Subject: A robot to clean solar panel rows

Hello,

We make cleaning gear for solar parks and sell it through dealers to contractors. They want a portable robot that two people lift onto a row, that rides along the panels themselves and cleans them in one pass. Our sites have neither water nor rails.

The first machine is for portrait modules of 2,278 x 1,134 x 35 mm, one module high, tilted up to 30 degrees. Neighbouring modules can lie 20 mm apart, 3 mm higher or lower and 10 mm out of line up the slope. Some frames stand 2 mm above the glass. All the cells must be cleaned. The machine's weight may rest only within 80 mm of a module's upper and lower edges. Dealers will ask for other module lengths, and these mustn't need new tooling.

It should travel at 15 m/min or more and clean for four hours on a charge. We use 24 V batteries, and the machine should be rated at about 150 W. It must stop by itself at the end of a row, where there is nothing to run against. Once stopped, switched off or flat, it must stay put in a wind of 20 m/s along the row.

It weighs less than 30 kg and fits a van with 2.7 m of load length. It works outdoors from -10 to 50 °C, in dust and rain; motors and electronics need IP65. Contractors change worn parts themselves, with hand tools.

We expect to sell 300 a year. This is a mid-priced machine: cost matters, but a robot that fails on a roof costs us a dealer. We are a small sheet-metal and machining shop with two fitters, and we can't pay for injection moulds or extrusion dies of our own.

Please send us a design.

Regards

The designer's answer:

**Riding on the module's two edges**

The rule about weight decides the layout. A small crawler on the glass would be lighter, but it stands on the cells and has to steer across a 30 degree slope. So I bridge the module: a beam up the slope, a housing at each end, and two wheels beside each housing. With the guides at their widest setting the treads reach 63 mm in from an edge, and up to 73 just past a joint that's 10 mm out of line.

I take 27 kg as the mass. At 30 degrees, 27 x 9.81 x 0.5 = 132 N pulls the robot downhill. Flanged wheels would rub under that load and catch where modules are out of line. I use guide rollers on the side of the frame instead. The robot hangs on the upper pair, 60 mm across. The lower pair, 52 mm, only fends, and slides in slots that give 12 to 20 mm of play: the row's stagger plus 4.

The beam is a stock 60 x 30 slotted profile in 6063, 2,320 mm long. Its second moment is about 64,000 mm⁴, so its own weight and a 3 kg control box bend it by about 3 mm. Two M8 screws hold each housing. In their 9 mm holes, 30 mm apart, they alone could let a housing turn by 1/30 rad, which is 8 mm over the 244 mm between the wheels. Two 4 mm dowels, 53 mm apart, keep the housings square.

**Keeping both ends in step**

A motor at each end is the obvious drive. But a speed difference of 1 % makes 100 mm over 10 m, and the guides have at most 20. One motor therefore drives both lower wheels by a chain, and two long tubes carry the drive to the upper wheels. In stainless tube of 16 x 2, a wheel at the point of slipping (66 N x 0.8 x 0.05 m = 2.6 N m) twists 2.18 m by 0.017 rad, or 0.8 mm at the tread.

The wheels are 100 mm across. Across a 20 mm gap with a 3 mm step, an axle carrying 132 N needs 132 x 0.37 = 49 N. Rolling takes about 8 N, and the brush at its rated torque pushes back with 32 N: 89 N in all. A 50:1 gearmotor gives 4.8 N m, or 96 N at the treads, and 160 N at its peak. An upper roller that climbs a 10 mm offset on the steepest row needs 132 x 1.12 = 148 N: the coupled wheels keep the robot from turning, so it lifts the whole load. With the other 40 N that is 188 N, and the treads' sideways scrub comes on top, more than the peak. At a friction of 0.8 that scrub can reach 27 x 9.81 x 0.87 x 0.8 = 184 N, so such joints need a clip-on ramp on the frame's upper side. Rising 10 mm in 100, it takes (132 + 184) x 0.1 + 89 = 121 N, even with an axle in the gap. Wheels and rollers are 22 mm apart along the row, so without a ramp they climb one after the other.

At 60 rpm the robot does 18.8 m/min. A motor on the axle line would take the place of wheel and tube, so it sits above the brush, and the chain brings the drive down.

**Sweeping the cells**

Without water, a turning brush is what's left: a bought coil of nylon strip, 136 mm across, on a 30 x 1.5 stainless tube. It has to reach the cells beside the wheels, so it runs between them, 5 mm from the treads (4 when lowered). The bristles reach 1,125 mm each way from the middle, and the outermost cells lie at 1,119.

At 300 rpm the robot advances 63 mm a turn. With 3 mm of bite the contact is 40 mm long. The strip is 10.5 mm wide at a pitch of 28, so any line on the glass, except near the strip's ends, is touched for 169 degrees of each turn. With the tips moving forward, that wipes 40 + 63 x 169/360 = 69 mm. At 2 mm of bite it would be 61 and leave stripes. Beside a 3 mm step the brush rides 1.5 mm high, so such rows need it set 2 mm lower. Hence the brush bearings sit in slots that lower them by 9 mm, for wear and for raised frames. I supply strips to set it by, 3 mm thick for level rows and 5 mm for stepped ones: with the wheels on them, the brush is let down until both its ends just touch the glass, and its bearings and chain are tightened.

The tube sags 2.5 mm under its 4.2 kg, so the middle bites deeper. A 25 mm tube would sag 4. Its first whirling speed is about 670 rpm, well above 300. The brush motor gives 2.1 N m, or 32 N at the glass. What the bristles really take has to be measured.

The heights follow: brush to 133 mm above the glass, 50 mm motors from 147 to 197, beam from 203.

**Sealed motors in the sun**

Each bought 42 mm gearmotor sits in a 50 x 3 aluminium sleeve with O-ring caps and a shaft seal. Air round the motor would insulate it, so conductive silicone fills the gap, and the front cap is bolted to the end plate on bare metal. I estimate 1.0 K/W from sleeve to air and 1.5 K/W inside. At rated torque in 50 °C the brush winding reaches 50 + 37 x 1.0 + 23 x 1.5 = about 121 °C; class F allows 155.

**Standing still, and stopping at the end**

A spring-applied brake of 0.15 N m inside the travel motor holds 0.15 x 50 / 0.05 = 150 N at the treads without power. A 20 m/s wind on 0.44 m² pushes with about 0.44 x 1.1 x 240 = 116 N. At 30 degrees that asks for a friction of 0.51 on the glass.

An edge sensor at each corner looks 25 degrees outward and sees the frame 53 mm or more ahead of its wheel. When it loses the frame, the robot slows to a creep. If it finds none within 32 mm, the row has ended and the wheel should stop about 21 mm short. A 20 mm joint passes. The brush is 122 mm behind the leading wheels, so it can't sweep the last 120 mm or so of the row.

**Making 300 a year**

Housings are laser-cut 5052: a 5 mm plate, with a folded 2 mm band and floor welded to it, and a 1.5 mm cover. Folding and welding need no dies of our own. Bearing blocks, hubs, caps and clamps are turned from 6061. The wheel stubs are 303, which cuts well; the brush journals are 304, because they're welded into the tube. Treads are polyurethane rubber, cast onto their hubs in simple moulds.

I buy chains, sprockets, bearings, battery, sensors and the polycarbonate box, which is drilled to order. A new module length changes only the beam, two tubes, the brush and the cables, all cut or ordered to length.

The box holds a 24 V, 14 Ah battery, a controller and two motor drivers. A 10 A fuse and the main switch come first, and the stop button cuts the relay that feeds the drivers. Motor cables and sensor cords lie in the beam's slots.

Assembly starts with the upper housing, then beam, box, brush and lower housing. Wheels and tubes follow, each wheel bearing going in from the housing's outside as a finished cartridge; then chains, cables and covers. For service, four screws free a cover, and a motor is swapped whole at its connector. The brush's idle journal ends 2 mm short of its plate, so with that bearing unbolted, and the sprocket and its key off and the grub screw loose at the drive end, this end swings down and the other draws out.

**Against the brief**

- Weight near the edges: met, 73 mm at most of the 80 allowed.
- All cells cleaned: missed under the brush's ends, which leave stripes, and at the row's two ends, where about 120 mm has to be finished by hand. Clip-on rails beyond the last module would cure it: would you carry them? Up the slope the bristles reach past the cells while the robot hangs on its upper rollers, by 6 mm on a straight row and 2 mm on a module lying 10 mm low. About 5 mm of bare glass at the top edge is missed. But the coil's end touches that low module's last cells for only 59 degrees of a turn. That wipes 40 + 63 x 59/360 = 50 mm of each 63 and leaves stripes. So does the 40 + 63 x 111/360 = 59 mm at the top cells of a straight row. The strip must therefore run 6 mm further at each end, with its end bolts moved to suit. The cleaning itself is to be tested.
- Gaps and steps: 89 N against 96 as drawn, but (49 + 8) x 30 / 27 + 32 = 95 N at the 30 kg limit. Chain losses take the rest, so the motor draws on its peak of 160; to be tested. The 10 mm offset is missed on the steepest rows, 188 N against that peak; ramps are to be tested there. May they stay on your rows?
- Raised frames: met, the brush goes 9 mm lower, and a 2 mm frame with a stepped joint takes 2 + 2 = 4.
- Speed: not shown. Between joints it's 18.8 m/min against 15, but the robot slows at each joint. That may cost 1,154/250 - 1,154/314 = 0.9 s a module, so the creep speed has to be worked out and tried.
- Four hours: 336 Wh / 60 W = 5.6 h, but the 60 W is an estimate. A 10 Ah battery would give 240 / 60 = 4.0 h, and cold or age would take it below four. To be tested.
- About 150 W: met, as both motors at their rating draw 6.6 A, or 6.6 x 24 = 158 W, 5 % above the round figure.
- Row end: about 21 mm to spare by geometry; the braking is to be tested.
- Wind: missed. The brake holds 150 N against 116, but grip on dusty glass is to be tested. A sliding robot can fall off the row, so it needs a spring-closed clamp on the frame, with a hand release for lifting the robot on and off. The clamp's grip, and what holds it open while the robot travels, are still to be worked out.
- Mass: about 27 kg by calculation, as drawn. The frame clamp must stay under the 3 kg that's left, which is still to be worked out.
- Van: met, 2,424 mm of 2,700.
- IP65: specified for motors and box, to be tested. The chain housings are only covered and drained, so chains will need cleaning.
- -10 to 50 °C: to be tested, above all the box in full sun.
- Other lengths, no injection moulds or extrusion dies: met; the treads need simple casting moulds.
- Hand tools: met for brush, chains, wheels and motors. Wheel bearings are pressed on, so they're changed as a whole cartridge.
- Cost: not costed. Parts and labour have to be priced before release, and the assembly hours worked out, to see whether two fitters can build 300 a year.

Each housing has a folding handle. With one on the lower housing only, the second person would grip the upper housing or the beam, over a motor sleeve at up to 87 °C, and might drop the robot.

The model that follows doesn't show these yet:

- Holding up release: frame clamp, and the mass with it; longer brush strip.
- Waiting for your answer: end rails and joint ramps.

design.py (build123d, millimetres) builds the pieces and their assembly, and ends with product, the parts list, where each made piece names the folder of its shop programs. Its other words: bodies: what moves as one, the first standing still; joins: how the copies of a body hold; joints: a tree, each at 0 in the pose drawn; holds_by: the pair that keeps a setting, or hand, or load; lifts_off: kept on by its weight, or free to be pulled out; couples: gears, screws, belts and cables; cables: drawn only; order: each copy with the way it comes from, and how far; show: about six seconds of the product at work; yearly: how many are made in a year; spec: the ratings, loads, sizes and flows of such a product; drives: what moves each axis; tolerances: datums, sizes and fits that matter, by piece. Part 1 of 4:

FILE: design.py
"""Rail-less solar panel cleaning robot: a beam bridges one module, four chain-driven wheels carry it along the row, and a spiral brush sweeps the glass."""
import math

from build123d import *


# Module. Heights on the robot are measured from its glass.
MODULE_L, MODULE_W, GLASS = 2278, 1134, 35
MODULE_LIP, MODULE_WALL, MODULE_FOOT, LAMINATE_T, MODULE_BED = 10, 2, 28, 5, 1.5
LAMINATE = (MODULE_W - 2 * (MODULE_LIP + MODULE_BED), MODULE_L - 2 * (MODULE_LIP + MODULE_BED))
CELL_W, CELL_L, CELL_GAP, CELL_SPLIT, CELL_T = 182, 90.5, 2.2, 10, 0.2

# Beam: 30-series slot 8 profile, 60 x 30
SPAN = 2320
BEAM_W, BEAM_H, BEAM_TOP, BEAM_R = 60, 30, 233, 2
SLOT_X, SLOT_OPEN, SLOT_LIP, SLOT_WIDE, SLOT_SIDE, SLOT_DEEP, SLOT_FLOOR = 15, 8.2, 2.2, 16.5, 5, 9, 8.5
CORE_D, CORE_TAP, CORE_TAP_DEEP = 6.8, 8, 22
BEAM_VOID = [(4.6, 12.8), (4.6, 9), (9, 4.6)]
BEAM_MID = BEAM_TOP - BEAM_H / 2
DOWEL_D, DOWEL_L, DOWEL_PROUD, DOWEL_DEEP, DOWEL_PRESS, DOWEL_PLAY = 4, 16, 4.5, 13, 0.02, 0.1  # ISO 2338
DOWELS = [(-26.5, -11.5), (26.5, -11.5)]  # in the solid lower corners of the profile

# End housings: x along the row, y above the glass, z outward from the face that the beam meets
HOUSING_HALF, HOUSING_TOP_HALF, HOUSING_TOP, HOUSING_SHOULDER, HOUSING_T = 176, 31, 238, 70, 52
HOUSING_BOTTOM, FOOT_DROP, FOOT_W = 2, 14, 34
FOOT_Y, FOOT_IN = HOUSING_BOTTOM - FOOT_DROP, HOUSING_HALF - FOOT_W
PLATE_T, PLATE_R, BAND_T, WELD_GAP = 5, 3, 2, 0.1
COVER_T, COVER_FLANGE, COVER_TOP_FLANGE, COVER_GAP = 1.5, 18, 11, 0.5
COVER_SCREW_Z, COVER_SCREW_PITCH, COVER_HOLE = 43, 126, 5
RIVET_NUT_D, RIVET_NUT_HEAD, RIVET_NUT_L = 6, 9, 8  # as set
GASKET_T, GASKET_FROM, GASKET_TO = 1, 34, 49  # 1.5 mm foam, squeezed down to the rivet nuts' heads
DRAIN_D, DRAIN_X, DRAIN_Z = 4, 149, 19.5
ACCESS_D, ACCESS_X = 10, 36  # the driver's way through the floor to the motor sprocket's set screw
CLEAR = {3: 3.4, 4: 4.5, 5: 5.5, 6: 6.6, 8: 9, 10: 10.5}
TAP_DRILL = {3: 2.5, 4: 3.3, 5: 4.2, 6: 5, 8: 6.8, 12: 10.5, 16: 14.5}
CLINCH = {3: (4.2, 6.3, 1.5), 4: (5.4, 7.9, 2), 5: (6.4, 8.7, 2)}  # shank, body, height

# Wheels and axles
AXLE_X, WHEEL_D, WHEEL_W, WHEEL_GAP, TREAD_R, HUB_PROUD = 122, 100, 60, 8, 3, 1
AXLE_Y = WHEEL_D / 2
HUB_D, HUB_RECESS_D, HUB_RECESS = 56, 46, 18
WHEEL_OUT, WHEEL_IN = -WHEEL_GAP, -WHEEL_GAP - WHEEL_W
HUB_FLOOR = WHEEL_OUT - HUB_RECESS
STUB_D, STUB_END, STUB_COLLAR_D, STUB_SPIGOT = 15, 41, 19, 30
STUB_PLAY, STUB_PRESS, SPIGOT_PLAY = 0.02, 0.01, 0.03
WHEEL_KEY, WHEEL_KEY_Z, WHEEL_KEY_SUNK, WHEEL_KEY_TOP = (5, 20), (HUB_FLOOR + WHEEL_IN) / 2, 3, 9.8  # DIN 6885
CLAMP_D, CLAMP_L, CLAMP_FLATS, CLAMP_GAP = 28, 20, 22, 2
CROSS_Z = WHEEL_IN - CLAMP_L / 2
SHAFT_D, SHAFT_WALL, SHAFT_END = 16, 2, WHEEL_IN - 1
SHAFT_BORE, SHAFT_BORE_DEEP = 13, 34  # reamed H7
SHAFT_L = SPAN + 2 * SHAFT_END
WHEEL_BEARING = (15, 32, 9, 20.4)  # 6002-2RS: bore, outside, width, inner ring
BLOCK_D, BLOCK_NOSE, BLOCK_FLANGE_D, BLOCK_FACE, BLOCK_END, BLOCK_LIP_D, BLOCK_PCD = 40, -16, 64, 12, 14, 28, 54
BEARING_SEAT, SPACER_D, SPACER_BORE, SPACER_L, END_PLAY = -13.5, 20, 15.2, 6, 0.15
BEARING_Z = (BEARING_SEAT, BEARING_SEAT + WHEEL_BEARING[2] + SPACER_L)
CLIP_Z = BEARING_Z[1] + WHEEL_BEARING[2] + END_PLAY
SHAFT_GROOVE, BORE_GROOVE = (14.3, 1.1), (33.7, 1.3)  # for DIN 471 15 x 1 and DIN 472 32 x 1.2
PILOT_PLAY = 0.3

# Brush
BRUSH_D, BRUSH_PRESS, BRUSH_PITCH, BRUSH_TURNS = 136, 3, 28, 80
BRUSH_Y = BRUSH_D / 2 - BRUSH_PRESS
BRUSH_RAISE, BRUSH_LOWER, JOURNAL_SLOT = 1, 9, 17  # its bearings slide in slots, for wear and for frames that stand above the glass
CHANNEL_W, CHANNEL_H, COIL_GRIP, BRISTLE_W, TUFTS, TUFT_ROOT, TUFT_GAP = 4, 6, 0.1, 10.5, 24, 52, 5
BRUSH_CORE_D, BRUSH_CORE_WALL, BRUSH_CORE_END = 30, 1.5, -23
BRUSH_CORE_L = SPAN + 2 * BRUSH_CORE_END
CORE_BORE, CORE_BORE_DEEP, PLUG_PLAY, PLUG_END, JOURNAL_RIM_Z, IDLE_END, BRUSH_CROSS_Z = 27.5, 25, 0.1, -45, -21, -2, -31
TAB_W, TAB_T, STRIP_END = 12, 1.5, (BRUSH_TURNS * BRUSH_PITCH - SPAN) / 2
UNIT_L, UNIT_BOLTS, UNIT_D, UNIT_FLANGE, UNIT_BODY, UNIT_RING_D, UNIT_H, UNIT_GRUB_Z = 67, 53, 38, 6.5, 13, 23, 19, 16  # KFL002

# Sealed motors
MOTOR_Y, MOTOR_D, MOTOR_L = 172, 50, 155
SLEEVE_WALL = 3  # thick enough to carry the motor's heat to the end plate
FRONT_FLANGE, REAR_FLANGE = 4, 8
CAP_SPIGOT, CAP_SEAT_D, CAP_PLAY, CAP_RECESS_D = 10, 47, 0.08, 40
CAP_PILOT_D, CAP_PILOT, CAP_PCD, CAP_TAP_DEEP, CAP_DRILL_DEEP = 26, 3, 37, 8.5, 11
ORING_CORD, ORING_ROOT_D, ORING_GROOVE, ORING_BACK = 1.5, 44.7, 2, 2
GEARBOX_D, GEARBOX_BOSS_D, GEARBOX_BOSS, GEARBOX_PCD = 42, 25, 2, 35
GEARMOTOR_L = {"Travel": (50, 60, 15), "Brush": (30, 90, 0)}  # reducer, motor, brake
GEARBOX_FACE = -FRONT_FLANGE - CAP_SPIGOT
GEARBOX_SINK_D, GEARBOX_SINK, GEARBOX_SEAL, CAP_WEB_D = 8, 4.5, (3.6, 7.5, 1), 18
BRAKE_D, POTTING_LEVEL = 38, -122  # the potting stops short of the brake
OUTPUT_D, OUTPUT_END, OUTPUT_KEY, OUTPUT_KEY_Z, OUTPUT_KEY_SUNK, OUTPUT_KEY_TOP = 10, 27, (3, 16), 17, 1.8, 6.4
OUTPUT_GROOVE = (9.6, 1.1)  # for DIN 471 10 x 1
CAP_BEARING, CAP_BEARING_Z, SEAL_W = (10, 22, 6, 13.8), -10, 7  # 6900-2RS and its lip seal
MOTOR_GLAND_UP = 12
CONNECTOR_Y, CONNECTOR_D, CONNECTOR_HALF, CONNECTOR_DROP, CONNECTOR_NOSE = 870, 19, 42, 12.5, (15, 12)  # in each motor's cable, under the beam
CONNECTOR_BARREL, CONNECTOR_NUT, CONNECTOR_ENTRY, MOTOR_CABLE_BORE = 28, (16, 8), 20, 6.6  # its cable nut: across flats, length

# Chain drives: 06B-1, all sprockets 15 teeth
PITCH, ROLLER_D, LINK_H, LINK_IN, LINK_OUT, PIN_D, PIN_L, LINK_PLATE = 9.525, 6.35, 8.26, 5.72, 8.53, 3.28, 13.5, 1.05
TEETH, TOOTH_W, SPROCKET_OD, CHAIN_Z = 15, 5.3, 49.7, 24
SPROCKET_R = PITCH / 2 / math.sin(math.pi / TEETH)
SPROCKET_HUB_D, SPROCKET_L, SPROCKET_BORE, SPROCKET_SEAT = 28, 20, 12, CHAIN_Z - TOOTH_W / 2
SPROCKET_KEY, SPROCKET_KEY_Z, SPROCKET_KEY_SUNK, SPROCKET_KEY_TOP = (4, 16), 31.5, 2.5, 7.8  # DIN 6885
END_WASHER, END_TAP_DEEP, END_DRILL_DEEP = (4.3, 16, 1.2), 12, 15
MOTOR_SPROCKET_SEAT, SET_SCREW_Z = CHAIN_Z + TOOTH_W / 2 - SPROCKET_L, 11
TRAVEL_LINKS, BRUSH_LINKS = 80, 42
TRAVEL_SLOT, BRUSH_SLOT = [(-64, 114), (-45, 95)], [(36, 115), (66, 115)]  # the idlers take up 23 and 20 mm of chain, over two links
IDLER_BORE, IDLER_W, IDLER_RING_D, IDLER_HUB_D, IDLER_WASHER = 10, 9, 17, 33, (10.5, 30, 2.5)
IDLER_SPACER_L = CHAIN_Z - IDLER_W / 2 - PLATE_T - IDLER_WASHER[2]

# Guide rollers. The robot hangs on the upper pair. The lower pair only fends, and is set from below in slots: the row's worst stagger + 4.
# It is drawn with 14 of play (10 of stagger, a module 2 too long, 2 to spare); the slots give 12 to 20.
GUIDE_X, GUIDE_Z, GUIDE_D, GUIDE_W, GUIDE_CORE_D, GUIDE_LIP_D, GUIDE_R = 100, 12, 60, 18, 36, 18, 2
GUIDE_BEARING = (8, 22, 7, 12.5)  # 608-2RS
GUIDE_SPACER_L, GUIDE_PRESS = 10, 0.01
GUIDE_BLOCK, GUIDE_BLOCK_Y, GUIDE_SCREWS, GUIDE_TAP_DEEP, GUIDE_DRILL_DEEP = (38, 12, 20), 5, 26, 9, 12
LOWER_GUIDE_D, LOWER_GUIDE_Z, LOWER_GUIDE_SLOT, LOWER_SPACER_L, FLOOR_SLOT_W = 52, 16, (14, 22), 8, 17
SLOTTED_BLOCK_DEEP, AXLE_SLOT_W, NUT_CHANNEL_W, NUT_CHANNEL_DEEP = 30, 8.5, 13.3, 7.5  # the channel keeps the axle's nut from turning
SQUARE_NUT, WASHER_M8 = (8, 13, 6.5), (8.4, 16, 1.6)  # DIN 557 and ISO 7089

# Rubber feet and edge sensors. Off the row the robot stands on the feet, which reach 12 lower than the sensors and 7 lower than any screw.
RUBBER_X, RUBBER_Z, RUBBER_D, RUBBER_SOLE_D, RUBBER_H, RUBBER_R = 159, 37, 30, 25, 22, 2
RUBBER_SINK_D, RUBBER_SEAT, RUBBER_WASHER = 11, 4.2, (5.3, 12.6, 1)
SENSOR_X, SENSOR_Z, SENSOR_W, SENSOR_H, SENSOR_FRONT, SENSOR_BACK = 160, 14, 27, 10, 8, 4.5  # behind the feet, inside the housing's outline
SENSOR_TOE, SENSOR_SCREWS, SENSOR_LENS_D, SENSOR_LENSES, SENSOR_STUB = 25, 20, 6, 8, (8, 12)  # each looks outward at the module's frame
SENSOR_PLUG_L, SENSOR_PLUG_DEEP, LEAD_Z = 32, 7, 26  # M8
SOCKET_X, SOCKET_Y, SOCKET_FLANGE, SOCKET_TAIL, SOCKET_DEEP, CORD_PLUG_L, CORD_BORE = 44, 190, 4, 15, 9, 40, 4.6  # M12

# Handle
HANDLE_Z, HANDLE_SCREWS = 22, (40, 24)
STRAP_W, STRAP_L, STRAP_T, STRAP_R = 56, 34, 1.2, 1.5
HANDLE_PLATE, HANDLE_PLATE_R = (84, 44), 4
BAIL_D, BAIL_W, BAIL_REACH, BAIL_R, BAIL_HEEL_R, BAIL_FLARE, BAIL_GAP, BAIL_PLAY = 6, 98, 56, 22, 9, 60, 8, 0.3

# Control box: its origin is the middle of its underside
BOX_Y, BOX_W, BOX_L, BOX_R, BOX_WALL, BOX_TAPER = -393, 210, 284, 10, 3, 4.5
BASE_H, BOX_H, RIM, RIM_H, LID_TAPER = 77, 140, 3, 5, 1.5
LID_DISC_D, LID_DISC_H, LID_PIP_D, LID_PIP_X = 52, 1, 7, 94
LID_SCREW, NOTCH, NOTCH_R, BOSS_R, GASKET_R = (94, 131), (83, 120), 8, 8, 5.5
BOX_POST_Y, BOX_POST_D, BOX_POST_L, BOX_POST_TAP, BOX_POST_HOLE = (-90, -25, 90), 7.1, 12, 8, 7.5  # uneven, so that it fits one way round
BOX_SEAL, BOX_SEAL_SEAT = (7, 12, 1.5), (14, 1.2)
GLAND_X, GLAND_Z, REAR_GLAND_X, REAR_GLAND_Z = (-60, -26), 31, -70, (22, 52)
CONTROL_Z, CONTROL_Y = 38, {"stop": -92, "start": -52, "main": -14, "fuse": 22, "charge": 58, "vent": 94}
PANEL_SEAL_T, PANEL_SEAL_FITTED, PANEL_SEAL_W = 0.5, 0.4, 2  # under each fitting of the box
SWITCH_CASE, SWITCH_TAB, SWITCH_BUSH, SWITCH_LEVER = (29, 17.5, 20), 8, 12, 17.5
CHASSIS_W, CHASSIS_L, CHASSIS_T, CHASSIS_CORNER = 184, 262, 2, 20
CHASSIS_TOP = BOX_WALL + CHASSIS_T
BATTERY, BATTERY_AT, PAD_T, PAD_W = (140, 80, 70), (20, 74), 6, 18
BRACKET_W, BRACKET_T, BRACKET_FOOT, BRACKET_PLAY, BRACKET_STUDS = 124, 1.5, 16, 0.5, (90, 100)
BRACKET_H, TONGUE_W, TONGUE_DROP = BATTERY[2] + 2 * PAD_T, 64, 20
BATTERY_PLUG, BATTERY_PLUG_AT = (8, 16, 8), (-19, 43)  # XT60
STANDOFF_D, STANDOFF_L, BOARD_T, BOARD_R, BOARD_HOLE, BOARD_EDGE = 4.2, 10, 1.6, 3, 3.2, 4.5
DRIVER, DRIVER_AT = (92, 66), [(38, -88), (38, -17)]
DRIVER_PLUGS = {"motor": (-16, -26), "power": (-22, 27), "hall": (40, -11), "control": (40, 10)}
CONTROLLER = (120, 66)
CONTROLLER_PLUGS = {"battery": (-42, -27.5), "travel power": (-12, -27.5), "brush power": (2, -27.5), "travel control": (21, -27.5), "brush control": (39, -27.5),
                    "stop": (-42, 27.5), "start": (-2, 27.5), "lower sensors": (14, 27.5), "upper sensors": (32, 27.5), "brake": (44, -14)}
DRIVER_Z, CONTROLLER_Z = BOX_WALL + STANDOFF_L, CHASSIS_TOP + BRACKET_H + STANDOFF_L

BOTTOM = (Align.CENTER, Align.CENTER, Align.MIN)
TOP = (Align.CENTER, Align.CENTER, Align.MAX)


# ---------------------------------------------------------------- outlines and places

def polar(r, angle):
    return (r * math.cos(math.radians(angle)), r * math.sin(math.radians(angle)))


def circle_of(pcd, count, start):
    return [polar(pcd / 2, start + 360 * k / count) for k in range(count)]


def corners(w, h, x=0, y=0):
    return [(x + i * w / 2, y + j * h / 2) for j in (-1, 1) for i in (-1, 1)]


def facing(point, way):
    """A place whose z axis points that way."""
    return Location(Plane(origin=point, z_dir=way))


def inset(path, by, closed=False):
    """The path moved to its left; by is one distance, or one for each side."""
    sides = list(zip(path, path[1:] + path[:1] * closed))
    lines = []
    for (a, b), d in zip(sides, by if isinstance(by, list) else [by] * len(sides)):
        along = (Vector(b) - Vector(a)).normalized()
        shift = Vector(-along.Y, along.X) * d
        lines.append((Vector(a) + shift, Vector(b) + shift, along))
    pairs = zip(lines[-1:] + lines[:-1], lines) if closed else zip(lines, lines[1:])
    points = [p + u * ((q - p).cross(v).Z / u.cross(v).Z) for (p, _, u), (q, _, v) in pairs]
    return [(p.X, p.Y) for p in (points if closed else [lines[0][0], *points, lines[-1][1]])]


def bent_section(path, t, r):
    """Section of a sheet that lies to the left of the path, with inner bend radius r."""
    other = inset(path, t)
    with BuildSketch() as section:
        Polygon(*path, *other[::-1], align=None)
        for a, b, c, twin in zip(path, path[1:], path[2:], other[1:]):
            left = (Vector(b) - Vector(a)).cross(Vector(c) - Vector(b)).Z > 0
            fillet(section.vertices().sort_by_distance((*b, 0))[0], r + t * left)
            fillet(section.vertices().sort_by_distance((*twin, 0))[0], r + t * (not left))
    return section.sketch


def half_section(points):
    """Sketch of a round piece's (radius, z) outline, ready to revolve about z."""
    with BuildSketch(Plane.XZ) as section:
        Polygon(*points, align=None)
    return section.sketch


def solid_of(outline):
    """Half section of a solid round piece."""
    return half_section([(0, outline[0][1]), *outline, (0, outline[-1][1])])


BAND_PATH = [(HOUSING_HALF, FOOT_Y), (HOUSING_HALF, HOUSING_SHOULDER), (HOUSING_TOP_HALF, HOUSING_TOP),
             (-HOUSING_TOP_HALF, HOUSING_TOP), (-HOUSING_HALF, HOUSING_SHOULDER), (-HOUSING_HALF, FOOT_Y)]
FLOOR_KINKS = [(-FOOT_IN, FOOT_Y), (FOOT_DROP - FOOT_IN, HOUSING_BOTTOM), (FOOT_IN - FOOT_DROP, HOUSING_BOTTOM), (FOOT_IN, FOOT_Y)]
FLOOR_PATH = [(BAND_T + WELD_GAP - HOUSING_HALF, FOOT_Y), *FLOOR_KINKS, (HOUSING_HALF - BAND_T - WELD_GAP, FOOT_Y)]
PLATE_OUTLINE = inset(BAND_PATH + FLOOR_KINKS, BAND_T + WELD_GAP, closed=True)
COVER_OUTLINE = inset(BAND_PATH + FLOOR_KINKS, [BAND_T + GASKET_T + 2 * COVER_T] * 5 + [BAND_T + COVER_GAP] * 5, closed=True)
COVER_FLANGES = list(zip(COVER_OUTLINE, COVER_OUTLINE[1:], (COVER_FLANGE, COVER_FLANGE, COVER_TOP_FLANGE, COVER_FLANGE, COVER_FLANGE)))
KNUCKLE_X, KNUCKLE_H = (BAIL_D + BAIL_PLAY) / 2, BAIL_D + BAIL_PLAY
STRAP_PATH = [(-STRAP_L / 2, 0), (-KNUCKLE_X, 0), (-KNUCKLE_X, KNUCKLE_H), (KNUCKLE_X, KNUCKLE_H), (KNUCKLE_X, 0), (STRAP_L / 2, 0)]
BAIL_CORNER = BAIL_W / 2 - BAIL_R + BAIL_R / math.tan(math.radians(BAIL_FLARE / 2))
BAIL_HALF = [(BAIL_GAP / 2, 0), (BAIL_CORNER - BAIL_REACH / math.tan(math.radians(BAIL_FLARE)), 0), (BAIL_CORNER, BAIL_REACH)]
BAIL_PATH, BAIL_RADII = BAIL_HALF + [(-x, y) for x, y in BAIL_HALF[::-1]], [BAIL_HEEL_R, BAIL_R, BAIL_R, BAIL_HEEL_R]
BRACKET_X = BATTERY[1] / 2 + BRACKET_PLAY
BRACKET_PATH = [(-BRACKET_X - BRACKET_FOOT, 0), (-BRACKET_X, 0), (-BRACKET_X, BRACKET_H), (BRACKET_X, BRACKET_H), (BRACKET_X, 0), (BRACKET_X + BRACKET_FOOT, 0)]
TONGUE_Z = BATTERY[0] / 2 + BRACKET_PLAY
TONGUE_PATH = [(-TONGUE_Z, BRACKET_H - TONGUE_DROP), (-TONGUE_Z, BRACKET_H), (TONGUE_Z, BRACKET_H), (TONGUE_Z, BRACKET_H - TONGUE_DROP)]


def cover_screws():
    """Two places on each slope of the band, z outward."""
    places = []
    for a, b in (BAND_PATH[1:3], BAND_PATH[3:5]):
        along, middle = (Vector(b) - Vector(a)).normalized(), (Vector(a) + Vector(b)) / 2 + Vector(0, 0, COVER_SCREW_Z)
        places += [facing(middle + along * (k * COVER_SCREW_PITCH / 2), (along.Y, -along.X, 0)) for k in (-1, 1)]
    return places


COVER_SCREWS = cover_screws()
HANDLE_HOLES = [facing((x, HOUSING_TOP, z), (0, 1, 0)) for x, z in corners(*HANDLE_SCREWS, y=HANDLE_Z)]
SENSORS = [Pos(s * SENSOR_X, FOOT_Y, SENSOR_Z) * Rot(0, -s * SENSOR_TOE, 0) for s in (1, -1)]
SENSOR_HOLES = [place * facing((k * SENSOR_SCREWS / 2, 0, 0), (0, -1, 0)) for place in SENSORS for k in (-1, 1)]
FOOT_HOLES = [facing((s * RUBBER_X, FOOT_Y, RUBBER_Z), (0, -1, 0)) for s in (1, -1)]
FLOOR_SLOTS = [(*((s * GUIDE_X, HOUSING_BOTTOM, z) for z in LOWER_GUIDE_SLOT), FLOOR_SLOT_W) for s in (1, -1)]
BLOCK_HOLES = circle_of(BLOCK_PCD, 3, 90)
CAP_HOLES, GEARBOX_HOLES = circle_of(CAP_PCD, 4, 45), circle_of(GEARBOX_PCD, 4, 0)
GUIDE_SCREW_Y = GUIDE_BLOCK_Y + GUIDE_BLOCK[1] / 2
BOX_POSTS = [(0, y) for y in BOX_POST_Y]
BEAM_BOX_Z = [-BOX_Y - y for y in BOX_POST_Y]
DRIVER_HOLES = corners(DRIVER[0] - 2 * BOARD_EDGE, DRIVER[1] - 2 * BOARD_EDGE)
CONTROLLER_HOLES = corners(CONTROLLER[0] - 2 * BOARD_EDGE, CONTROLLER[1] - 2 * BOARD_EDGE)
DRIVER_POSTS = [(x + u, y + v) for x, y in DRIVER_AT for u, v in DRIVER_HOLES]
STUD_HOLES = corners(*BRACKET_STUDS, *BATTERY_AT)


def chain_legs(wheels):
    """Round (centre, radius) wheels anticlockwise; one outside the loop has a negative radius. Each leg: wheel, heading in, angle turned on it, pitches on it and after it."""
    headings, runs = [], []
    for (a, ra), (b, rb) in zip(wheels, wheels[1:] + wheels[:1]):
        headings.append(math.atan2((b - a).Y, (b - a).X) + math.asin((ra - rb) / (b - a).length))
        runs.append(math.sqrt((b - a).length ** 2 - (ra - rb) ** 2) / PITCH)
    legs = []
    for k, (centre, r) in enumerate(wheels):
        sweep = (headings[k] - headings[k - 1]) % math.tau if r > 0 else -((headings[k - 1] - headings[k]) % math.tau)
        legs.append((centre, r, headings[k - 1], sweep, sweep / (2 * math.asin(PITCH / 2 / r)), runs[k]))
    return legs


def chain_drive(axles, idler_after, side, slot, links):
    """From the motor round the axles. Slides the idler (side: 1 inside the loop, -1 outside) along its slot until the chain is taut.
    Gives the pins, a roller's angle on each wheel, and the idler's place."""
    wheels = [(Vector(c), SPROCKET_R) for c in [(0, MOTOR_Y), *axles]]
    near, far = Vector(slot[0]), Vector(slot[1])
    while (far - near).length > 1e-6:
        idler = (near + far) / 2
        legs = chain_legs(wheels[:idler_after + 1] + [(idler, side * SPROCKET_R)] + wheels[idler_after + 1:])
        near, far = (idler, far) if sum(leg[4] + leg[5] for leg in legs) < links else (near, idler)
    pins, seats, s = [], [], ((SET_SCREW_TURN + 90 - math.degrees(legs[0][2])) * TEETH / 360) % 1
    for centre, r, heading, sweep, wrap, run in legs:
        rim = lambda h: centre + Vector(math.sin(h), -math.cos(h)) * r
        seats.append(math.degrees(heading + sweep * s / wrap) - math.copysign(90, r))
        while s < wrap + run:
            pins.append(rim(heading + sweep * s / wrap) if s < wrap else rim(heading + sweep) + Vector(math.cos(heading + sweep), math.sin(heading + sweep)) * ((s - wrap) * PITCH))
            s += 1
        s -= wrap + run
    return pins[:links], seats, Location(idler)


def tooth_gap(seat, wanted):
    """The angle of the tooth gap that lies nearest the wanted one."""
    return seat + round((wanted - seat) * TEETH / 360) * 360 / TEETH


SET_SCREW_TURN = math.degrees(math.atan2(HOUSING_BOTTOM - MOTOR_Y, ACCESS_X))
TRAVEL_PINS, TRAVEL_SEATS, TRAVEL_IDLER = chain_drive([(-AXLE_X, AXLE_Y), (AXLE_X, AXLE_Y)], 0, -1, TRAVEL_SLOT, TRAVEL_LINKS)
BRUSH_PINS, BRUSH_SEATS, BRUSH_IDLER = chain_drive([(0, BRUSH_Y)], 1, 1, BRUSH_SLOT, BRUSH_LINKS)


def plate_taps(side):
    """Tapped holes of an end plate, for the bearing blocks and the sensors' socket: x, y, thread."""
    return [(s * AXLE_X + x, AXLE_Y + y, 5) for s in (1, -1) for x, y in BLOCK_HOLES] + [(side * SOCKET_X, SOCKET_Y, 16)]


def height_slot(y, width):
    return ((0, y - BRUSH_LOWER), (0, y + BRUSH_RAISE), width)


LOWER_TAPS, UPPER_TAPS = plate_taps(-1), plate_taps(1)
JIG_HOLES = [(x, MOTOR_Y + y, CLEAR[4]) for x, y in CAP_HOLES] + [(x, BEAM_MID + y, DOWEL_D + DOWEL_PLAY) for x, y in DOWELS]
UNIT_SLOTS = [height_slot(BRUSH_Y + s * UNIT_BOLTS / 2, CLEAR[6]) for s in (1, -1)]
LOWER_SLOTS = UNIT_SLOTS + [(*TRAVEL_SLOT, CLEAR[10])]
UPPER_SLOTS = UNIT_SLOTS + [(*BRUSH_SLOT, CLEAR[10]), height_slot(BRUSH_Y, JOURNAL_SLOT)]


def plate_holes():
    """Laser-cut holes of an end plate: x, y, diameter."""
    holes = [(0, MOTOR_Y, CAP_PILOT_D + PILOT_PLAY)]
    for s in (1, -1):
        holes += [(s * SLOT_X, BEAM_MID, CLEAR[8]), (s * AXLE_X, AXLE_Y, BLOCK_D + PILOT_PLAY)]
        holes += [(s * GUIDE_X + k * GUIDE_SCREWS / 2, GUIDE_SCREW_Y, CLEAR[5]) for k in (-1, 1)]
    return holes


def floor_holes():
    """Holes of a housing's floor: point on its underside, diameter."""
    holes = [(tuple(place.position), CLINCH[3][0]) for place in SENSOR_HOLES] + [((ACCESS_X, HOUSING_BOTTOM, CHAIN_Z - SET_SCREW_Z), ACCESS_D)]
    holes += [(tuple(place.position), CLINCH[5][0]) for place in FOOT_HOLES]
    for s in (1, -1):  # a sensor's plug passes its hole, so the sensor is changed from below
        holes += [((s * SENSOR_X, FOOT_Y, SENSOR_Z), CLEAR[10]), ((s * DRAIN_X, FOOT_Y, DRAIN_Z), DRAIN_D)]
    return holes


def chassis_holes():
    return [(*p, BOX_POST_D) for p in BOX_POSTS] + [(*p, STANDOFF_D) for p in DRIVER_POSTS] + [(*p, 4) for p in STUD_HOLES]


def bracket_holes():
    return [((y, 0, x), CLEAR[4]) for x, y in corners(*BRACKET_STUDS)] + [((y, BRACKET_H, x), STANDOFF_D) for x, y in CONTROLLER_HOLES]


def box_wall(way, along, z):
    """A place on the outside of the box's drafted wall that faces (x, y) = way."""
    lean = BOX_TAPER / BASE_H
    out = (BOX_W if way[0] else BOX_L) / 2 - lean * (BASE_H - z)
    point = (way[0] * out, along, z) if way[0] else (along, way[1] * out, z)
    normal = Vector(*way, -lean).normalized()
    return Location(Plane(origin=point, x_dir=Vector(0, 0, 1).cross(normal), z_dir=normal))


BOX_GLANDS = [*(box_wall((0, -1), x, GLAND_Z) for x in GLAND_X), *(box_wall((0, 1), REAR_GLAND_X, z) for z in REAR_GLAND_Z)]
CONTROLS = {name: box_wall((-1, 0), y, CONTROL_Z) for name, y in CONTROL_Y.items()}
CONTROL_THREAD = {"stop": 16, "start": 16, "charge": 16, "main": 12, "fuse": 12, "vent": 12}

# Outlines of the turned pieces: (radius, z), each from its outer end inward
EDGE = 0.5
STUB_R, SEAT_R, TIGHT_R = STUB_D / 2, (STUB_D - STUB_PLAY) / 2, (STUB_D + STUB_PRESS) / 2
NOSE_R, TAIL_R, PLUG_R = (SPROCKET_BORE - STUB_PLAY) / 2, (SHAFT_BORE - SPIGOT_PLAY) / 2, (CORE_BORE - PLUG_PLAY) / 2
SPROCKET_END = [(NOSE_R - EDGE, STUB_END), (NOSE_R, STUB_END - EDGE), (NOSE_R, SPROCKET_SEAT), (SEAT_R - 0.3, SPROCKET_SEAT), (SEAT_R, SPROCKET_SEAT - 0.3)]
WHEEL_STUB = SPROCKET_END + [(SEAT_R, CLIP_Z + SHAFT_GROOVE[1]), (TIGHT_R, CLIP_Z), (TIGHT_R, BEARING_SEAT), (STUB_COLLAR_D / 2, BEARING_SEAT)]
WHEEL_STUB_TAIL = [(STUB_COLLAR_D / 2, HUB_FLOOR), (SEAT_R, HUB_FLOOR), (SEAT_R, WHEEL_IN + 2 * EDGE), (SEAT_R - EDGE, WHEEL_IN + EDGE), (TAIL_R, WHEEL_IN + EDGE),
                   (TAIL_R, WHEEL_IN - STUB_SPIGOT + 2 * EDGE), (TAIL_R - 2 * EDGE, WHEEL_IN - STUB_SPIGOT)]
JOURNAL_RIM = [(BRUSH_CORE_D / 2 - EDGE, JOURNAL_RIM_Z), (BRUSH_CORE_D / 2, JOURNAL_RIM_Z - EDGE)]
JOURNAL_PLUG = [(BRUSH_CORE_D / 2, BRUSH_CORE_END), (PLUG_R, BRUSH_CORE_END), (PLUG_R, PLUG_END + 2 * EDGE), (PLUG_R - 2 * EDGE, PLUG_END)]
DRIVE_JOURNAL = SPROCKET_END + [(SEAT_R, -UNIT_H), (STUB_COLLAR_D / 2, -UNIT_H), (STUB_COLLAR_D / 2, JOURNAL_RIM_Z), *JOURNAL_RIM]
IDLE_JOURNAL = [(SEAT_R - 2 * EDGE, IDLE_END), (SEAT_R, IDLE_END - 2 * EDGE), (SEAT_R, JOURNAL_RIM_Z), *JOURNAL_RIM]
SPIGOT_R, SLEEVE_BORE_R = (CAP_SEAT_D - CAP_PLAY) / 2, MOTOR_D / 2 - SLEEVE_WALL
SLEEVE_FROM, SLEEVE_TO = -FRONT_FLANGE, REAR_FLANGE - MOTOR_L
ORING_Z = (SLEEVE_FROM - ORING_BACK - ORING_GROOVE / 2, SLEEVE_TO + ORING_BACK + ORING_GROOVE / 2)


def broken(outside, inside):
    """A ring's outline from its outside and its bore, both listed from the same end."""
    return outside + inside[::-1]


def round_edge(r, a, b, c=EDGE):
    """A cylinder of radius r from z = a down to b with both edges broken; a negative c breaks a bore's."""
    return [(r - c, a), (r, a - abs(c)), (r, b + abs(c)), (r - c, b)]


BLOCK_OUT = [(BLOCK_D / 2 - EDGE, BLOCK_END), (BLOCK_D / 2, BLOCK_END - EDGE), (BLOCK_D / 2, BLOCK_FACE), *round_edge(BLOCK_FLANGE_D / 2, BLOCK_FACE, PLATE_T),
             (BLOCK_D / 2, PLATE_T), (BLOCK_D / 2, BLOCK_NOSE + 2 * EDGE), (BLOCK_D / 2 - 2 * EDGE, BLOCK_NOSE)]
BLOCK_IN = [(WHEEL_BEARING[1] / 2 + EDGE, BLOCK_END), (WHEEL_BEARING[1] / 2, BLOCK_END - EDGE), (WHEEL_BEARING[1] / 2, BEARING_SEAT), (BLOCK_LIP_D / 2, BEARING_SEAT), (BLOCK_LIP_D / 2, BLOCK_NOSE)]
SPACER_OUT = round_edge(SPACER_D / 2, SPACER_L, 0, 0.3)
SPACER_IN = [(SPACER_BORE / 2, SPACER_L), (SPACER_BORE / 2, 0)]
HUB_OUT = [(HUB_D / 2, WHEEL_OUT), (HUB_D / 2, WHEEL_IN)]
HUB_IN = [(HUB_RECESS_D / 2 + EDGE, WHEEL_OUT), (HUB_RECESS_D / 2, WHEEL_OUT - EDGE), (HUB_RECESS_D / 2, HUB_FLOOR), (STUB_R + EDGE, HUB_FLOOR), (STUB_R, HUB_FLOOR - EDGE), (STUB_R, WHEEL_IN)]
CLAMP_OUT = round_edge(CLAMP_D / 2, WHEEL_IN, WHEEL_IN - CLAMP_L, 2 * EDGE)
CLAMP_IN = round_edge(SHAFT_D / 2, WHEEL_IN, WHEEL_IN - CLAMP_L, -EDGE)
GUIDE_OUT = [(GUIDE_CORE_D / 2, GUIDE_W), (GUIDE_CORE_D / 2, 0)]
GUIDE_SEAT_R = (GUIDE_BEARING[1] - GUIDE_PRESS) / 2  # tight, as the outer rings turn
GUIDE_IN = [(GUIDE_LIP_D / 2, GUIDE_W), (GUIDE_LIP_D / 2, 2 * GUIDE_BEARING[2]), (GUIDE_SEAT_R, 2 * GUIDE_BEARING[2]), (GUIDE_SEAT_R, EDGE), (GUIDE_SEAT_R + EDGE, 0)]
FRONT_CAP_OUT = [(CAP_PILOT_D / 2 - EDGE, CAP_PILOT), (CAP_PILOT_D / 2, CAP_PILOT - EDGE), (CAP_PILOT_D / 2, 0), (MOTOR_D / 2 - EDGE, 0), (MOTOR_D / 2, -EDGE), (MOTOR_D / 2, SLEEVE_FROM),
                 (SPIGOT_R, SLEEVE_FROM), (SPIGOT_R, GEARBOX_FACE + 2 * EDGE), (SPIGOT_R - EDGE, GEARBOX_FACE)]
FRONT_CAP_IN = [(CAP_BEARING[1] / 2 + EDGE, CAP_PILOT), (CAP_BEARING[1] / 2, CAP_PILOT - EDGE), (CAP_BEARING[1] / 2, CAP_BEARING_Z), (CAP_WEB_D / 2, CAP_BEARING_Z),
                (CAP_WEB_D / 2, GEARBOX_FACE + GEARBOX_BOSS + 0.2), (GEARBOX_BOSS_D / 2 + 0.03, GEARBOX_FACE + GEARBOX_BOSS + 0.2), (GEARBOX_BOSS_D / 2 + 0.03, GEARBOX_FACE + 0.3), (GEARBOX_BOSS_D / 2 + 0.33, GEARBOX_FACE)]
REAR_CAP_OUT = [(SPIGOT_R - EDGE, SLEEVE_TO + CAP_SPIGOT), (SPIGOT_R, SLEEVE_TO + CAP_SPIGOT - 2 * EDGE), (SPIGOT_R, SLEEVE_TO), (MOTOR_D / 2, SLEEVE_TO), (MOTOR_D / 2, 2 * EDGE - MOTOR_L), (MOTOR_D / 2 - 2 * EDGE, -MOTOR_L)]
REAR_CAP_IN = [(CAP_RECESS_D / 2, SLEEVE_TO + CAP_SPIGOT), (CAP_RECESS_D / 2, SLEEVE_TO), (0, SLEEVE_TO), (0, -MOTOR_L)]
SLEEVE_OUT = [(MOTOR_D / 2, SLEEVE_FROM), (MOTOR_D / 2, SLEEVE_TO)]
SLEEVE_IN = [(CAP_SEAT_D / 2 + EDGE, SLEEVE_FROM), (CAP_SEAT_D / 2, SLEEVE_FROM - 2 * EDGE), (CAP_SEAT_D / 2, GEARBOX_FACE - EDGE), (SLEEVE_BORE_R, GEARBOX_FACE - 2),
             (SLEEVE_BORE_R, SLEEVE_TO + CAP_SPIGOT + 2), (CAP_SEAT_D / 2, SLEEVE_TO + CAP_SPIGOT + EDGE), (CAP_SEAT_D / 2, SLEEVE_TO + 2 * EDGE), (CAP_SEAT_D / 2 + EDGE, SLEEVE_TO)]
POTTING = [(GEARBOX_D / 2, GEARBOX_FACE), (CAP_SEAT_D / 2, GEARBOX_FACE), *SLEEVE_IN[2:4], (SLEEVE_BORE_R, POTTING_LEVEL), (GEARBOX_D / 2, POTTING_LEVEL)]


def groove(r0, r1, z, width):
    return half_section([(r0, z), (r1, z), (r1, z + width), (r0, z + width)])


# ---------------------------------------------------------------- frame

def beam_section():
    slot = [(SLOT_OPEN / 2, 0), (SLOT_OPEN / 2, -SLOT_LIP), (SLOT_WIDE / 2, -SLOT_LIP), (SLOT_WIDE / 2, -SLOT_SIDE), (SLOT_FLOOR / 2, -SLOT_DEEP)]
    void = BEAM_VOID[::-1] + [(-x, y) for x, y in BEAM_VOID]
    with BuildSketch() as section:
        RectangleRounded(BEAM_W, BEAM_H, BEAM_R)
        with Locations(*[Location((x, s * BEAM_H / 2, 0), (0, 0, 90 - 90 * s)) for x in (-SLOT_X, SLOT_X) for s in (1, -1)],
                       *[Location((s * BEAM_W / 2, 0, 0), (0, 0, -90 * s)) for s in (1, -1)]):
            Polygon(*[(-x, y) for x, y in slot], *slot[::-1], align=None, mode=Mode.SUBTRACT)
        Polygon(*void, *[(-x, -y) for x, y in void], align=None, mode=Mode.SUBTRACT)
        with Locations((-SLOT_X, 0), (SLOT_X, 0)):
            Circle(CORE_D / 2, mode=Mode.SUBTRACT)
    return section.sketch


def make_beam():
    with BuildPart() as beam:
        extrude(beam_section(), amount=SPAN / 2, both=True)
        with Locations(*[(x, 0, s * (SPAN - CORE_TAP_DEEP) / 2) for x in (-SLOT_X, SLOT_X) for s in (1, -1)]):
            Cylinder(CORE_TAP / 2, CORE_TAP_DEEP, mode=Mode.SUBTRACT)
        with Locations(*[facing((x, y, s * SPAN / 2), (0, 0, s)) for x, y in DOWELS for s in (1, -1)]):
            Hole((DOWEL_D - DOWEL_PRESS) / 2, DOWEL_DEEP)
        with Locations(*[facing((0, BEAM_H / 2, z), (0, 1, 0)) for z in BEAM_BOX_Z]):
            CounterBoreHole(CLEAR[5] / 2, BOX_POST_HOLE / 2, BEAM_H / 2, BEAM_H)
    return beam.part


def end_plate(holes, slots):
    with BuildPart() as plate:
        with BuildSketch() as outline:
            Polygon(*PLATE_OUTLINE, align=None)
            fillet(outline.vertices(), PLATE_R)
            for x, y, d in holes:
                with Locations((x, y)):
                    Circle(d / 2, mode=Mode.SUBTRACT)
            for a, b, width in slots:
                SlotCenterPoint((Vector(a) + Vector(b)) / 2, b, width, mode=Mode.SUBTRACT)
        extrude(amount=PLATE_T)
    return plate.part


def make_lower_plate():
    return end_plate(plate_holes() + JIG_HOLES + LOWER_TAPS, LOWER_SLOTS)


def make_upper_plate():
    return end_plate(plate_holes() + JIG_HOLES + UPPER_TAPS, UPPER_SLOTS)


def make_band():
    with BuildPart() as part:
        extrude(bent_section(BAND_PATH, BAND_T, BAND_T), amount=HOUSING_T, dir=(0, 0, 1))
        with Locations(*COVER_SCREWS):
            Hole(COVER_HOLE / 2, BAND_T)
        for place in HANDLE_HOLES:
            with Locations(place):
                Hole(CLINCH[4][0] / 2, BAND_T)
    return part.part


def make_floor():
    with BuildPart() as floor:
        extrude(bent_section(FLOOR_PATH, BAND_T, BAND_T), amount=HOUSING_T, dir=(0, 0, 1))
        for point, d in floor_holes():
            with Locations(facing(point, (0, -1, 0))):
                Hole(d / 2, BAND_T)
        for a, b, width in FLOOR_SLOTS:  # the guide rollers' axles pass here
            with BuildSketch(Plane(origin=(Vector(a) + Vector(b)) / 2, x_dir=(0, 0, 1), z_dir=(0, 1, 0))):
                SlotCenterToCenter(math.dist(a, b), width)
            extrude(amount=BAND_T, mode=Mode.SUBTRACT)
    return floor.part


def make_rubber_foot():
    with BuildPart() as foot:
        Cone(RUBBER_D / 2, RUBBER_SOLE_D / 2, RUBBER_H, align=BOTTOM)
        fillet(foot.edges().group_by(Axis.Z)[-1], RUBBER_R)
        with Locations((0, 0, RUBBER_H)):
            CounterBoreHole(RUBBER_WASHER[0] / 2, RUBBER_SINK_D / 2, RUBBER_H - RUBBER_SEAT)
        with Locations((0, 0, RUBBER_SEAT)):  # its washer is moulded in
            Cylinder(RUBBER_WASHER[1] / 2, RUBBER_WASHER[2], align=TOP, mode=Mode.SUBTRACT)
    return foot.part


def make_cover():
    with BuildPart() as cover:
        with BuildSketch(Plane.XY.offset(HOUSING_T - COVER_T)):
            Polygon(*COVER_OUTLINE, align=None)
        extrude(amount=COVER_T)
        for a, b, deep in COVER_FLANGES:
            along = Vector(b) - Vector(a)
            with BuildSketch(Plane(origin=(*a, HOUSING_T), x_dir=(along.Y, -along.X, 0), z_dir=along)):
                add(bent_section([(-COVER_T, 0), (2 * COVER_T, 0), (2 * COVER_T, deep)], COVER_T, COVER_T))
            extrude(amount=along.length, dir=along.normalized())
        with Locations(*[place * Pos(0, 0, -BAND_T - GASKET_T) for place in COVER_SCREWS]):
            Hole(RIVET_NUT_D / 2, COVER_T)
    return cover.part


def make_cover_gasket():
    path = inset([(x, max(y, FOOT_Y + BAND_T + COVER_GAP)) for x, y in BAND_PATH], BAND_T)
    with BuildPart() as gasket:
        with BuildSketch(Plane.XY.offset(GASKET_FROM)):
            add(bent_section(path, GASKET_T, BAND_T - GASKET_T))
        extrude(amount=GASKET_TO - GASKET_FROM, dir=(0, 0, 1))
        with Locations((0, HOUSING_TOP, HOUSING_T - COVER_TOP_FLANGE)):  # cut back at the top, like the cover's flange
            Box(3 * HOUSING_TOP_HALF, 6 * BAND_T, HOUSING_T, align=TOP, mode=Mode.SUBTRACT)
        with Locations(*COVER_SCREWS):
            Hole(RIVET_NUT_HEAD / 2, BAND_T + GASKET_T)
    return gasket.part


def make_handle_plate():
    with BuildPart() as plate:
        with BuildSketch():
            RectangleRounded(*HANDLE_PLATE, HANDLE_PLATE_R)
            with Locations(*corners(*HANDLE_SCREWS)):
                Circle(CLEAR[4] / 2, mode=Mode.SUBTRACT)
        extrude(amount=STRAP_T)
    return plate.part


def make_handle_strap():
    with BuildPart() as strap:
        extrude(bent_section(STRAP_PATH, STRAP_T, STRAP_R), amount=STRAP_W / 2, both=True)
        with Locations(*[facing((x, STRAP_T, z), (0, 1, 0)) for z, x in corners(*HANDLE_SCREWS)]):
            Hole(CLEAR[4] / 2, STRAP_T)
    return strap.part


def make_handle_bail():
    with BuildPart() as bail:
        with BuildLine() as path:
            FilletPolyline(*BAIL_PATH, radius=BAIL_RADII)
        with BuildSketch(Plane.YZ.offset(BAIL_GAP / 2)):
            Circle(BAIL_D / 2)
        sweep(path=path.wire())
    return bail.part


# ---------------------------------------------------------------- wheels and axles

def keyway(r, z, width, length, sunk):
    """Sketch of a closed keyway's floor, on the +x side of a shaft."""
    with BuildSketch(Plane(origin=(r - sunk, 0, z), x_dir=(0, 0, 1), z_dir=(1, 0, 0))) as floor:
        SlotOverall(length, width)
    return floor.sketch


def make_bearing_block():
    with BuildPart() as block:
        revolve(half_section(broken(BLOCK_OUT, BLOCK_IN)))
        revolve(groove(BLOCK_LIP_D / 2, BORE_GROOVE[0] / 2, CLIP_Z, BORE_GROOVE[1]), mode=Mode.SUBTRACT)
        with Locations(*[(x, y, BLOCK_FACE) for x, y in BLOCK_HOLES]):
            Hole(CLEAR[5] / 2, BLOCK_FACE - PLATE_T)
    return block.part


def make_bearing_spacer():
    with BuildPart() as spacer:
        revolve(half_section(broken(SPACER_OUT, SPACER_IN)))
    return spacer.part


def make_wheel_stub():
    with BuildPart() as stub:
        revolve(solid_of(WHEEL_STUB + WHEEL_STUB_TAIL))
        revolve(groove(SHAFT_GROOVE[0] / 2, STUB_D, CLIP_Z, SHAFT_GROOVE[1]), mode=Mode.SUBTRACT)
        extrude(keyway(SPROCKET_BORE / 2, SPROCKET_KEY_Z, *SPROCKET_KEY, SPROCKET_KEY_SUNK), amount=STUB_R, mode=Mode.SUBTRACT)
        extrude(keyway(STUB_R, WHEEL_KEY_Z, *WHEEL_KEY, WHEEL_KEY_SUNK), amount=STUB_R, mode=Mode.SUBTRACT)
        with Locations((0, 0, STUB_END)):
            Hole(4 / 2, END_TAP_DEEP)
            Hole(TAP_DRILL[4] / 2, END_DRILL_DEEP)
        with Locations(facing((0, 0, CROSS_Z), (1, 0, 0))):
            Hole(CLEAR[5] / 2)
    return stub.part


def make_wheel_hub():
    with BuildPart() as hub:
        revolve(half_section(broken(HUB_OUT, HUB_IN)))
        with Locations((WHEEL_KEY_TOP / 2, 0, WHEEL_IN)):
            Box(WHEEL_KEY_TOP, WHEEL_KEY[0], WHEEL_W, align=BOTTOM, mode=Mode.SUBTRACT)
    return hub.part


def tread(outside, bore, hub_width, edge):
    with BuildPart() as ring:
        Cylinder(outside / 2, hub_width - 2 * HUB_PROUD)
        fillet(ring.edges().filter_by(GeomType.CIRCLE), edge)
        Hole(bore / 2)
    return ring.part


def make_wheel_tread():
    return tread(WHEEL_D, HUB_D, WHEEL_W, TREAD_R)


def make_shaft_clamp():
    """Half a collar. The cross bolt draws two of them onto the tube and squeezes it on the stub's spigot:
    4.5 kN at a friction of 0.15 holds 8.8 N m without lash, and a wheel slips at 2.6."""
    with BuildPart() as half:
        revolve(half_section(broken(CLAMP_OUT, CLAMP_IN)))
        with Locations((CLAMP_GAP / 2, 0, CROSS_Z)):
            Box((CLAMP_FLATS - CLAMP_GAP) / 2, CLAMP_D + 1, CLAMP_L, align=(Align.MIN, Align.CENTER, Align.CENTER), mode=Mode.INTERSECT)
        with Locations(facing((0, 0, CROSS_Z), (1, 0, 0))):
            Hole(CLEAR[5] / 2)
    return half.part


def cross_drilled_tube(d, wall, length, bore, bore_deep, hole_z, hole_d):
    with BuildPart() as tube:
        with BuildSketch():
            Circle(d / 2)
            Circle(d / 2 - wall, mode=Mode.SUBTRACT)
        extrude(amount=length / 2, both=True)
        with Locations(*[facing((0, 0, s * length / 2), (0, 0, s)) for s in (1, -1)]):
            CounterSinkHole(bore / 2, bore / 2 + EDGE, bore_deep, 90)
        with Locations(*[facing((0, 0, s * hole_z), (1, 0, 0)) for s in (1, -1)]):
            Hole(hole_d / 2, d)
    return tube.part


def make_long_shaft():
    return cross_drilled_tube(SHAFT_D, SHAFT_WALL, SHAFT_L, SHAFT_BORE, SHAFT_BORE_DEEP, SPAN / 2 + CROSS_Z, CLEAR[5])

def guide_bar(deep):
    """A length of flat bar, tapped for the two screws that hold it to the end plate."""
    with BuildPart() as bar:
        Box(*GUIDE_BLOCK[:2], deep, align=BOTTOM)
        with Locations((-GUIDE_SCREWS / 2, 0), (GUIDE_SCREWS / 2, 0)):
            Cylinder(5 / 2, GUIDE_TAP_DEEP, align=BOTTOM, mode=Mode.SUBTRACT)
            Cylinder(TAP_DRILL[5] / 2, GUIDE_DRILL_DEEP, align=BOTTOM, mode=Mode.SUBTRACT)
    return bar.part


def make_guide_block():
    with BuildPart() as block:
        add(guide_bar(GUIDE_BLOCK[2]))
        with Locations(facing((0, 0, GUIDE_Z - PLATE_T), (0, 1, 0))):
            Hole(8 / 2)
    return block.part


def make_slotted_block():
    """The roller's axle screw clamps its web between a washer and a square nut: 8 kN at a friction of 0.15 holds 1.2 kN on each face."""
    near, far = LOWER_GUIDE_SLOT
    with BuildPart() as block:
        add(guide_bar(SLOTTED_BLOCK_DEEP))
        with Locations((0, GUIDE_BLOCK[1] / 2, 0)):
            Box(NUT_CHANNEL_W, NUT_CHANNEL_DEEP, SLOTTED_BLOCK_DEEP, align=(Align.CENTER, Align.MAX, Align.MIN), mode=Mode.SUBTRACT)
        with BuildSketch(Plane(origin=(0, 0, (near + far) / 2 - PLATE_T), x_dir=(0, 0, 1), z_dir=(0, 1, 0))):
            SlotCenterToCenter(far - near, AXLE_SLOT_W)
        extrude(amount=GUIDE_BLOCK[1], both=True, mode=Mode.SUBTRACT)
    return block.part


def make_guide_core():
    with BuildPart() as core:
        revolve(half_section(broken(GUIDE_OUT, GUIDE_IN)))
    return core.part


def make_guide_tread():
    return tread(GUIDE_D, GUIDE_CORE_D, GUIDE_W, GUIDE_R)


def make_lower_guide_tread():
    return tread(LOWER_GUIDE_D, GUIDE_CORE_D, GUIDE_W, GUIDE_R)


# ---------------------------------------------------------------- brush

def make_brush_core():
    return cross_drilled_tube(BRUSH_CORE_D, BRUSH_CORE_WALL, BRUSH_CORE_L, CORE_BORE, CORE_BORE_DEEP, SPAN / 2 + BRUSH_CROSS_Z, CLEAR[6])


def make_drive_journal():
    with BuildPart() as journal:
        revolve(solid_of(DRIVE_JOURNAL + JOURNAL_PLUG))
        extrude(keyway(SPROCKET_BORE / 2, SPROCKET_KEY_Z, *SPROCKET_KEY, SPROCKET_KEY_SUNK), amount=STUB_R, mode=Mode.SUBTRACT)
        with Locations((0, 0, STUB_END)):
            Hole(4 / 2, END_TAP_DEEP)
            Hole(TAP_DRILL[4] / 2, END_DRILL_DEEP)
        with Locations(facing((0, 0, BRUSH_CROSS_Z), (1, 0, 0))):
            Hole(CLEAR[6] / 2)
    return journal.part


def make_idle_journal():
    """Ends short of the plate: with its bearing unbolted, this end of the brush swings down and the other draws out."""
    with BuildPart() as journal:
        revolve(solid_of(IDLE_JOURNAL + JOURNAL_PLUG))
        with Locations(facing((0, 0, BRUSH_CROSS_Z), (1, 0, 0))):
            Hole(CLEAR[6] / 2)
    return journal.part


def make_brush_strip():
    bore, rim, tip = (BRUSH_CORE_D - COIL_GRIP) / 2, BRUSH_CORE_D / 2 + CHANNEL_H, BRUSH_D / 2
    with BuildPart() as turn:
        with BuildSketch(Plane.XZ):  # the channel, and the row of filaments that is crimped in it
            Polygon((bore, -CHANNEL_W / 2), (rim, -CHANNEL_W / 2), (tip, -BRISTLE_W / 2), (tip, BRISTLE_W / 2), (rim, CHANNEL_W / 2), (bore, CHANNEL_W / 2), align=None)
        sweep(path=Helix(BRUSH_PITCH, BRUSH_PITCH, rim, mode=Mode.PRIVATE), is_frenet=True)
        with BuildSketch(Plane.XY.offset(BRUSH_PITCH / 2)):  # the filaments part in tufts
            with PolarLocations(0, TUFTS, 180 / TUFTS):
                Polygon((TUFT_ROOT, 0), (tip + 2, -TUFT_GAP / 2), (tip + 2, TUFT_GAP / 2), align=None)
        extrude(amount=BRUSH_PITCH, both=True, mode=Mode.SUBTRACT)
    return Part(Compound([turn.part.solid().moved(Pos(0, 0, BRUSH_PITCH * (k - BRUSH_TURNS / 2))) for k in range(BRUSH_TURNS)]).wrapped)


def make_brush_tab():
    """Welded to each end of the strip's channel by its maker; the cross bolt drives the strip through it."""
    w, top, side = TAB_W / 2, BRUSH_CROSS_Z + TAB_W / 2, STRIP_END + CHANNEL_W / 2
    with BuildPart() as tab:
        with BuildSketch(Plane.YZ.offset(BRUSH_CORE_D / 2 + TAB_T)):
            Polygon((-w, top), (-w, side), (0, side), (0, side - CHANNEL_W), (w, side - CHANNEL_W), (w, top), align=None)
            with Locations((0, BRUSH_CROSS_Z)):
                Circle(CLEAR[6] / 2, mode=Mode.SUBTRACT)
        extrude(amount=w, dir=(-1, 0, 0))
        Cylinder(BRUSH_CORE_D / 2, -2 * STRIP_END, align=TOP, mode=Mode.SUBTRACT)
    return tab.part


def make_flange_unit_housing():
    with BuildPart() as housing:
        with BuildSketch():
            Circle(UNIT_D / 2)
            with Locations((-UNIT_BOLTS / 2, 0), (UNIT_BOLTS / 2, 0)):
                Circle((UNIT_L - UNIT_BOLTS) / 2)
            make_hull()
        extrude(amount=UNIT_FLANGE)
        with Locations((0, 0, UNIT_FLANGE)):
            Cone(UNIT_D / 2 - 1, UNIT_D / 2 - 2, UNIT_BODY - UNIT_FLANGE, align=BOTTOM)
        Hole(UNIT_RING_D / 2 + 0.05)
        with Locations((0, 0, UNIT_BODY / 2)):
            Cylinder(UNIT_RING_D / 2 + 1.05, 3.1, mode=Mode.SUBTRACT)  # the ball track
        with Locations((-UNIT_BOLTS / 2, 0), (UNIT_BOLTS / 2, 0)):
            Hole(7 / 2)
    return housing.part


def make_flange_unit_ring():
    with BuildPart() as ring:
        with Locations((0, 0, 1)):
            Cylinder(UNIT_RING_D / 2, UNIT_H - 1, align=BOTTOM)
        with Locations((0, 0, UNIT_BODY / 2)):
            Cylinder(UNIT_RING_D / 2 + 1, 3)
        Hole(STUB_R)
        with Locations(facing((0, 0, UNIT_GRUB_Z), (0, 1, 0))):
            Cylinder(4 / 2, UNIT_RING_D, align=BOTTOM, mode=Mode.SUBTRACT)
    return ring.part


# ---------------------------------------------------------------- motors and chains

def make_front_cap():
    with BuildPart() as cap:
        revolve(half_section(broken(FRONT_CAP_OUT, FRONT_CAP_IN)))
        revolve(groove(ORING_ROOT_D / 2, MOTOR_D, ORING_Z[0] - ORING_GROOVE / 2, ORING_GROOVE), mode=Mode.SUBTRACT)
        with Locations(*GEARBOX_HOLES):
            CounterBoreHole(CLEAR[3] / 2, GEARBOX_SINK_D / 2, GEARBOX_SINK)
        with Locations(*CAP_HOLES):
            Hole(4 / 2, CAP_TAP_DEEP)
            Hole(TAP_DRILL[4] / 2, CAP_DRILL_DEEP)
    return cap.part


def make_rear_cap():
    with BuildPart() as cap:
        revolve(half_section(broken(REAR_CAP_OUT, REAR_CAP_IN)))
        revolve(groove(ORING_ROOT_D / 2, MOTOR_D, ORING_Z[1] - ORING_GROOVE / 2, ORING_GROOVE), mode=Mode.SUBTRACT)
        with Locations((0, MOTOR_GLAND_UP, SLEEVE_TO)):
            Hole(12 / 2)  # M12 x 1.5 for the gland
    return cap.part


def make_motor_sleeve():
    with BuildPart() as sleeve:
        revolve(half_section(broken(SLEEVE_OUT, SLEEVE_IN)))
    return sleeve.part


def make_motor_potting():
    """Poured in at one side of the open sleeve, with the unit standing on its front cap, until it shows all round."""
    with BuildPart() as potting:
        revolve(half_section(POTTING))
    return potting.part
